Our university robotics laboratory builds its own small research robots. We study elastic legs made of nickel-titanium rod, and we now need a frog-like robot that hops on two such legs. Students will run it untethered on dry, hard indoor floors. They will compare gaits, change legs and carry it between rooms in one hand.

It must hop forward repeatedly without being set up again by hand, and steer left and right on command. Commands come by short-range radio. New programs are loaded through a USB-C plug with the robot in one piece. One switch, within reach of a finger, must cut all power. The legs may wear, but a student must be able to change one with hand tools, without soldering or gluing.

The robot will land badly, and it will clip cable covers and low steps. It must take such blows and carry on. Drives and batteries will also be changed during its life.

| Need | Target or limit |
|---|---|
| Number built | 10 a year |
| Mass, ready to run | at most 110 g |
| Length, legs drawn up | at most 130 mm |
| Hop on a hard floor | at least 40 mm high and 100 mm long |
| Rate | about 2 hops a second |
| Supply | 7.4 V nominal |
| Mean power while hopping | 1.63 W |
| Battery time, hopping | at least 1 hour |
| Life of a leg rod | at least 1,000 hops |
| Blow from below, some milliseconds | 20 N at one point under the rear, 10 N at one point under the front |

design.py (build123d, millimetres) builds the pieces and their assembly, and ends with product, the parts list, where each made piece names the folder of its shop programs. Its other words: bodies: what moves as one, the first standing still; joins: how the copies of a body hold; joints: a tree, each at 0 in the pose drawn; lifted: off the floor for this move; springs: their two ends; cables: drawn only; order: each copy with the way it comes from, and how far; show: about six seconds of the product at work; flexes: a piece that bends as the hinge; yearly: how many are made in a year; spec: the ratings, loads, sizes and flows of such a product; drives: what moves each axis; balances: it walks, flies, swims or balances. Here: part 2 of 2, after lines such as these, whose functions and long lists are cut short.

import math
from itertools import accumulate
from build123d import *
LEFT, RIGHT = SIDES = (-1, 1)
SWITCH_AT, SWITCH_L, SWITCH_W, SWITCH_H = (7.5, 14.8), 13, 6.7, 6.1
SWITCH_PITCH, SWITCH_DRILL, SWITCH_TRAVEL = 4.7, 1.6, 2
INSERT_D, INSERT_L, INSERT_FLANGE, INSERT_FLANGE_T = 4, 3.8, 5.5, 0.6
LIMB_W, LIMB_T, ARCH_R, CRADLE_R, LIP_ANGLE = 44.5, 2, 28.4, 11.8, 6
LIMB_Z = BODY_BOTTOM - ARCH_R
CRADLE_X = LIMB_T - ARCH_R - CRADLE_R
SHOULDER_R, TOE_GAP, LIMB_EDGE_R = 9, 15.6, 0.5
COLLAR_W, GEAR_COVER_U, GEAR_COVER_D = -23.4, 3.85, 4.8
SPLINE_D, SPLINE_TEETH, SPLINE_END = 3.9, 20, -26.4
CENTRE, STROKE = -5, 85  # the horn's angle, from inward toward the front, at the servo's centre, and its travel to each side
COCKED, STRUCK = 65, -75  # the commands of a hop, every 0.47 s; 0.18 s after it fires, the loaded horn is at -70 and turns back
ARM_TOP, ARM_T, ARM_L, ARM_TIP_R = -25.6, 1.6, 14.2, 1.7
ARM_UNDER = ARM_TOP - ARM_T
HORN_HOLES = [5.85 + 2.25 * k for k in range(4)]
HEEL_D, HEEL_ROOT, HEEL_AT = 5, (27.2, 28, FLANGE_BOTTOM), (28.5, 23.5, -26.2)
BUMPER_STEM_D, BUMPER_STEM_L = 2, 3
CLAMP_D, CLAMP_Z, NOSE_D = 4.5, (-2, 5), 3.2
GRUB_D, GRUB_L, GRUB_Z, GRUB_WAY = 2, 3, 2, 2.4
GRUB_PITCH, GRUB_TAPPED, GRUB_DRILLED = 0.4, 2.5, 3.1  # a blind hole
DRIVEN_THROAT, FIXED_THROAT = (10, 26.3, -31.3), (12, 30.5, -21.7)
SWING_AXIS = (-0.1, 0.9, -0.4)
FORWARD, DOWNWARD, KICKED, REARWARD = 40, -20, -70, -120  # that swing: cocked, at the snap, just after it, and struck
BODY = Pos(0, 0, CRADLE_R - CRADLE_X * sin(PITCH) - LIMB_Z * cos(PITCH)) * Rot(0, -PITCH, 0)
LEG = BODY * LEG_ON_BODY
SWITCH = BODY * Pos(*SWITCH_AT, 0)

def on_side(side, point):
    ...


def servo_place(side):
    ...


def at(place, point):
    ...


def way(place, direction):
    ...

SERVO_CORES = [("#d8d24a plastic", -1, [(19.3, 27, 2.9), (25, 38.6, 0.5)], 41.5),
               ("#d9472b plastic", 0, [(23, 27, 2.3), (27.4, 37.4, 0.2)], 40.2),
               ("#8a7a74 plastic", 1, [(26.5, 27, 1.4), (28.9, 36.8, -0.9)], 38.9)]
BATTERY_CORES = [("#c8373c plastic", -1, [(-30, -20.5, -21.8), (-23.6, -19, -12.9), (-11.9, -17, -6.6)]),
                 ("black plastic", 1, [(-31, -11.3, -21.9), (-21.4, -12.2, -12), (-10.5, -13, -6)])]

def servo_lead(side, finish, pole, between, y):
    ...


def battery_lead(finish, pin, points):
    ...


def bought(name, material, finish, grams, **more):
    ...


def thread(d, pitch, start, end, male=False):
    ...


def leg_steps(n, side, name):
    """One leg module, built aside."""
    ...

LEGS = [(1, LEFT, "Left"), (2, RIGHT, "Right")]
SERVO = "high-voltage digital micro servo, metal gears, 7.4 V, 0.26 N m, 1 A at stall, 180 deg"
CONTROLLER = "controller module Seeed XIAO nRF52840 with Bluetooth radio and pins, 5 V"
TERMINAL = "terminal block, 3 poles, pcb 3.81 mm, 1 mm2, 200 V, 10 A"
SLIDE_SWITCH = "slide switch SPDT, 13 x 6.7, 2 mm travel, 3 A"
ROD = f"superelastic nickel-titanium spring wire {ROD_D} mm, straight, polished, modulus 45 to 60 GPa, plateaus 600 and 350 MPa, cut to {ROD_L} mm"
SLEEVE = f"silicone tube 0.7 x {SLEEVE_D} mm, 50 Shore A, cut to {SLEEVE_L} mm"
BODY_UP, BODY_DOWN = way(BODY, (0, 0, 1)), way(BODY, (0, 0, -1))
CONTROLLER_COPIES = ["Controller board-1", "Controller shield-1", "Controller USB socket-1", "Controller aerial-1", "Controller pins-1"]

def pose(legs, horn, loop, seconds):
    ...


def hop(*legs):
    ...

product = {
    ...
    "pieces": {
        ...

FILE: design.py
        "Rod clamp": {"folder": "rod_clamp", "material": "stainless steel 303", "finish": "stainless steel",
                      "threads": [thread(GRUB_D, GRUB_PITCH, (CLAMP_D / 2, 0, GRUB_Z), (CLAMP_D / 2 - GRUB_TAPPED, 0, GRUB_Z))]},
        "Circuit board": {"folder": "circuit_board", "material": "FR4", "finish": "#a12c96 plastic"},
        **{f"{name} rod": bought(ROD, "nickel-titanium", "steel", 0.44, flexible=True) for _, _, name in LEGS},
        **{f"{name} friction sleeve": bought(SLEEVE, "silicone", "#8f8a82 plastic", 0.15, flexible=True) for _, _, name in LEGS},
        "Battery": bought("lithium polymer battery, 2 cells, 7.4 V, 400 mAh, with 3 A protection and balancing board, thermistor and leads", "foil pouches in shrink wrap", "#b5b4b0 plastic", 25),
        "Servo case": bought(SERVO, "aluminium", "#403a36 paint", 6.6),
        "Servo output": bought(SERVO, "steel", "steel", 0.5, threads=[thread(2, 0.4, (0, 0, SPLINE_END), (0, 0, SPLINE_END + 4.5))]),
        "Horn": bought("aluminium servo horn, 20-tooth 3.9 mm spline, four M1.6 holes", "aluminium", "#d8434a paint", 0.35,
                       threads=[thread(1.6, 0.35, (0, -r, ARM_UNDER), (0, -r, ARM_TOP)) for r in HORN_HOLES]),
        "Controller board": bought(CONTROLLER, "FR4", "#6b6664 plastic", 1.1),
        "Controller shield": bought(CONTROLLER, "nickel silver", "#cdd3e3 paint", 0.5),
        "Controller USB socket": bought(CONTROLLER, "stainless steel", "#cdd3e3 paint", 0.6),
        "Controller aerial": bought(CONTROLLER, "ceramic", "#8d92b8 plastic", 0.02),
        "Controller pins": bought(CONTROLLER, "brass, tinned", "tin", 0.3),
        "Terminal housing": bought(TERMINAL, "pa66", "#86b98a plastic", 0.7),
        "Terminal clamps": bought(TERMINAL, "brass, tinned", "tin", 1.3),
        "Switch base": bought(SLIDE_SWITCH, "pa66", "#77726e plastic", 1),
        "Switch frame": bought(SLIDE_SWITCH, "zinc steel", "zinc steel", 0.4),
        "Switch lever": bought(SLIDE_SWITCH, "pom", "#8b8b8d plastic", 0.15),
        "Battery socket": bought("connector JST XH header S2B-XH-A, 2 poles, 3 A", "pa66", "#e8dfd2 plastic", 0.35),
        "Battery plug": bought("connector JST XH plug XHP-2 with crimp contacts, 3 A", "pa66", "#e8dfd2 plastic", 0.2),
        "Insert": bought("knurled brass heat-set insert M3 x 3.8, flanged", "brass", "brass", 0.25, threads=[thread(3, 0.5, (0, 0, INSERT_FLANGE_T), (0, 0, -INSERT_L))]),
        "Holder screw": {"bought": "ISO7380 M3x8", "finish": "blackened steel"},
        "Tongue screw": {"bought": "ISO7045 M2x6", "finish": "blackened steel"},
        "Tongue insert": {"bought": "INSERT M2x3"},
        "Limb screw": {"bought": "ISO7045 M2x6", "finish": "blackened steel"},
        "Limb insert": {"bought": "INSERT M2x3"},
        "Board screw": bought("thread-forming screw for plastics 2.5 x 8, button head", "steel", "zinc steel", 0.35, threads=[thread(2.5, -1.1, (0, 0, 0), (0, 0, -8), male=True)]),
        "Connector screw": {"bought": "ISO4762 M2.5x12", "finish": "zinc steel"},
        "Connector nut": {"bought": "ISO4032 M2.5", "finish": "zinc steel"},
        "Servo screw": bought("precision pan head screw JCIS 10-70 M2 x 6", "steel", "blackened steel", 0.15, threads=[thread(2, 0.4, (0, 0, 0), (0, 0, -6), male=True)]),
        "Servo nut": {"bought": "ISO4032 M2", "finish": "blackened steel"},
        "Horn screw": bought("precision pan head screw JCIS 10-70 M2 x 4", "steel", "blackened steel", 0.11, threads=[thread(2, 0.4, (0, 0, 0), (0, 0, -4), male=True)]),
        "Block screw": bought("precision pan head screw JCIS 10-70 type 3 M1.6 x 4", "steel", "blackened steel", 0.08, threads=[thread(1.6, 0.35, (0, 0, 0), (0, 0, -4), male=True)]),
        "Heel bumper": bought(f"rubber stem bumper, half ball {HEEL_D} mm, stem {BUMPER_STEM_D} x {BUMPER_STEM_L}, 65 Shore A", "rubber NBR", "light grey rubber", 0.09),
        "Set screw": {"bought": "ISO4026 M2x3", "finish": "blackened steel"},
    },
    "bodies": {
        "frame": ["Body-1"],
        **{f"{name.lower()} horn": [f"Servo output-{n}", f"Horn-{n}", f"Horn screw-{n}", f"{name} driven connector-1", f"Block screw-{2 * n - 1}", f"Block screw-{2 * n}", f"Rod clamp-{n}", f"Set screw-{n}"] for n, _, name in LEGS},
        **{f"{name.lower()} loop": [f"{name} rod-1", f"{name} friction sleeve-1"] for _, _, name in LEGS},
        "lever": ["Switch lever-1"],
    },
    # Every screw that runs in metal, but for the rods' set screws, gets a drop of a thread locker that suits plastics
    "joins": [
        # The inserts are pushed in hot, and hold by the plastic that flows into their knurl
        *[[f"{insert}-{n}", "Body-1", "press"] for insert in ("Insert", "Tongue insert") for n, _, _ in LEGS],
        ["Limb insert-1", "Body-1", "press"],
        *[[f"Rod clamp-{k}", f"{name} {end} connector-1", "glue"] for n, _, name in LEGS for end, k in (("driven", n), ("fixed", n + 2))],  # epoxy; the rod itself isn't glued
        *[[f"Heel bumper-{n}", f"{name} fixed connector-1", "glue"] for n, _, name in LEGS],
        *[[f"Connector nut-{k}", f"{name} fixed connector-1", "press"] for n, _, name in LEGS for k in (2 * n - 1, 2 * n)],
        *[[f"{name} friction sleeve-1", f"{name} rod-1", "press"] for _, _, name in LEGS],  # stretched on; drawn with the rod's size as its bore
        *[[copy, "Circuit board-1", "solder"] for copy in ("Controller pins-1", "Terminal clamps-1", "Terminal clamps-2", "Switch base-1", "Battery socket-1")],
        *[[copy, "Controller board-1", "solder"] for copy in CONTROLLER_COPIES[1:4]],
        ["Battery plug-1", "Battery socket-1", "press"],  # its contacts and two small catches hold it
        ["Battery-1", "Balance limb-1", "glue"],  # double-sided tape, which peels off when the pack is changed
    ],
    "joints": [
        *[{"name": f"{name.lower()} leg", "type": "hinge", "on": "frame", "moves": f"{name.lower()} horn", "at": at(servo_place(side), (0, 0, COLLAR_W)), "axis": way(LEG, (0, 0, -side)), "range": [CENTRE - STROKE, CENTRE + STROKE]} for _, side, name in LEGS],
        *[{"name": f"{name.lower()} flex", "type": "hinge", "on": "frame", "moves": f"{name.lower()} loop", "at": at(LEG, on_side(side, FIXED_THROAT)),
           "axis": way(LEG, Vector(on_side(side, SWING_AXIS)).normalized() * side), "range": [REARWARD, FORWARD], "flexes": f"{name} rod-1", "lifted": True} for _, side, name in LEGS],
        {"name": "power", "type": "slide", "on": "frame", "moves": "lever", "at": at(SWITCH, (0, 0, SWITCH_H)), "axis": way(BODY, (1, 0, 0)), "range": [0, SWITCH_TRAVEL]},
    ],
    # The rod is the spring, straight when free and clamped at both ends; its sleeve only bends with it
    "springs": [{"copy": f"{name} {piece}-1", "from": ["frame", at(LEG, on_side(side, FIXED_THROAT))], "to": [f"{name.lower()} horn", at(LEG, on_side(side, DRIVEN_THROAT))]}
                for _, side, name in LEGS for piece in ("rod", "friction sleeve")],
    "drives": [{"joint": f"{name.lower()} leg", "by": [f"Servo case-{n}", f"Servo output-{n}"], "rated": 0.09, "peak": 0.26, "speed": 900, "brake": False} for n, _, name in LEGS],
    # Rail VBAT: the pack with its own protection board, 7.4 V, 2.2 A peak, by its red and black 24 AWG leads to J1, then through the 2 A resettable fuse F1 to the slide switch SW1.
    # Rail VSERVO: from SW1, 7.4 V, 1 A a servo at stall. SW1 is the stop: it cuts both drives and the controller.
    # Rail +5V: regulator U1 from VSERVO, 50 mA, through diode D1 to the controller module A1, which makes its own 3.3 V.
    # Left servo: motor, driver and potentiometer in its case; its three 26 AWG cores go to terminal J2 (pulse from D9, VSERVO, ground).
    # Right servo: the same, to terminal J3 (pulse from D4). There are no brakes.
    # Pack voltage: divider R3, R4 to input A0. Commands come by the module's own radio.
    "cables": [*[servo_lead(side, *core) for side in SIDES for core in SERVO_CORES], *[battery_lead(*core) for core in BATTERY_CORES]],
    "order": [
        {"put": ["Body-1"]},
        {"put": ["Insert-1", "Insert-2"], "from": BODY_UP, "travel": 10},
        {"put": ["Tongue insert-1", "Tongue insert-2", "Limb insert-1"], "from": BODY_DOWN, "travel": 10},
        *[leg_steps(*leg) for leg in LEGS],
        *[{"put": [f"@{name.lower()} leg"], "from": BODY_DOWN, "travel": 25} for _, _, name in LEGS],
        {"put": ["Holder screw-1", "Holder screw-2", "Tongue screw-1", "Tongue screw-2"], "from": BODY_DOWN, "travel": 15},
        {"group": "electronics", "steps": [
            {"put": ["Circuit board-1"]},
            {"put": CONTROLLER_COPIES, "from": BODY_UP, "travel": 10},
            {"put": ["Battery socket-1"], "from": BODY_DOWN, "travel": 10},
            {"put": ["Switch base-1", "Switch frame-1", "Switch lever-1"], "from": BODY_UP, "travel": 15},
            *[{"put": [f"Terminal housing-{n}", f"Terminal clamps-{n}"], "from": BODY_UP, "travel": 15} for n, _, _ in LEGS]]},
        {"put": ["@electronics"], "from": BODY_UP, "travel": 20},
        {"put": ["Balance limb-1"], "from": BODY_DOWN, "travel": 15},
        {"put": ["Limb screw-1"], "from": BODY_DOWN, "travel": 15},
        {"put": ["Board screw-1", "Board screw-2"], "from": BODY_UP, "travel": 15},
        {"put": ["Battery-1"], "from": BODY_UP, "travel": 35},
        {"put": ["Battery plug-1"], "from": way(BODY, (-1, 0, 0)), "travel": 10},
    ],
    "show": [{"move": {"power": SWITCH_TRAVEL}, "seconds": 0.5}, pose(("left", "right"), COCKED, FORWARD, 0.5),
             *hop("left", "right") * 3, *hop("left"), *hop("right"), pose(("left", "right"), 0, 0, 0.5)],
    "balances": True,  # it hops; at rest it crouches on its toes and heels
    "spec": {"grams": 98.2, "size": [110, None, None], "volts": 7.4, "watts": 1.63,
             # A landing on the heels or on the toes, and a step's edge that strikes a driven connector
             "loads": [*[{"on": f"Heel bumper-{n}", "newtons": 20, "way": [0, 0, 1]} for n, _, _ in LEGS],
                       *[{"on": f"{name} driven connector-1", "newtons": 20, "way": [0, 0, 1]} for _, _, name in LEGS],
                       {"on": "Balance limb-1", "newtons": 10, "way": [0, 0, 1], "at": at(BODY, (CRADLE_X, (LIMB_W + TOE_GAP) / 4, LIMB_Z - CRADLE_R))}]},
}
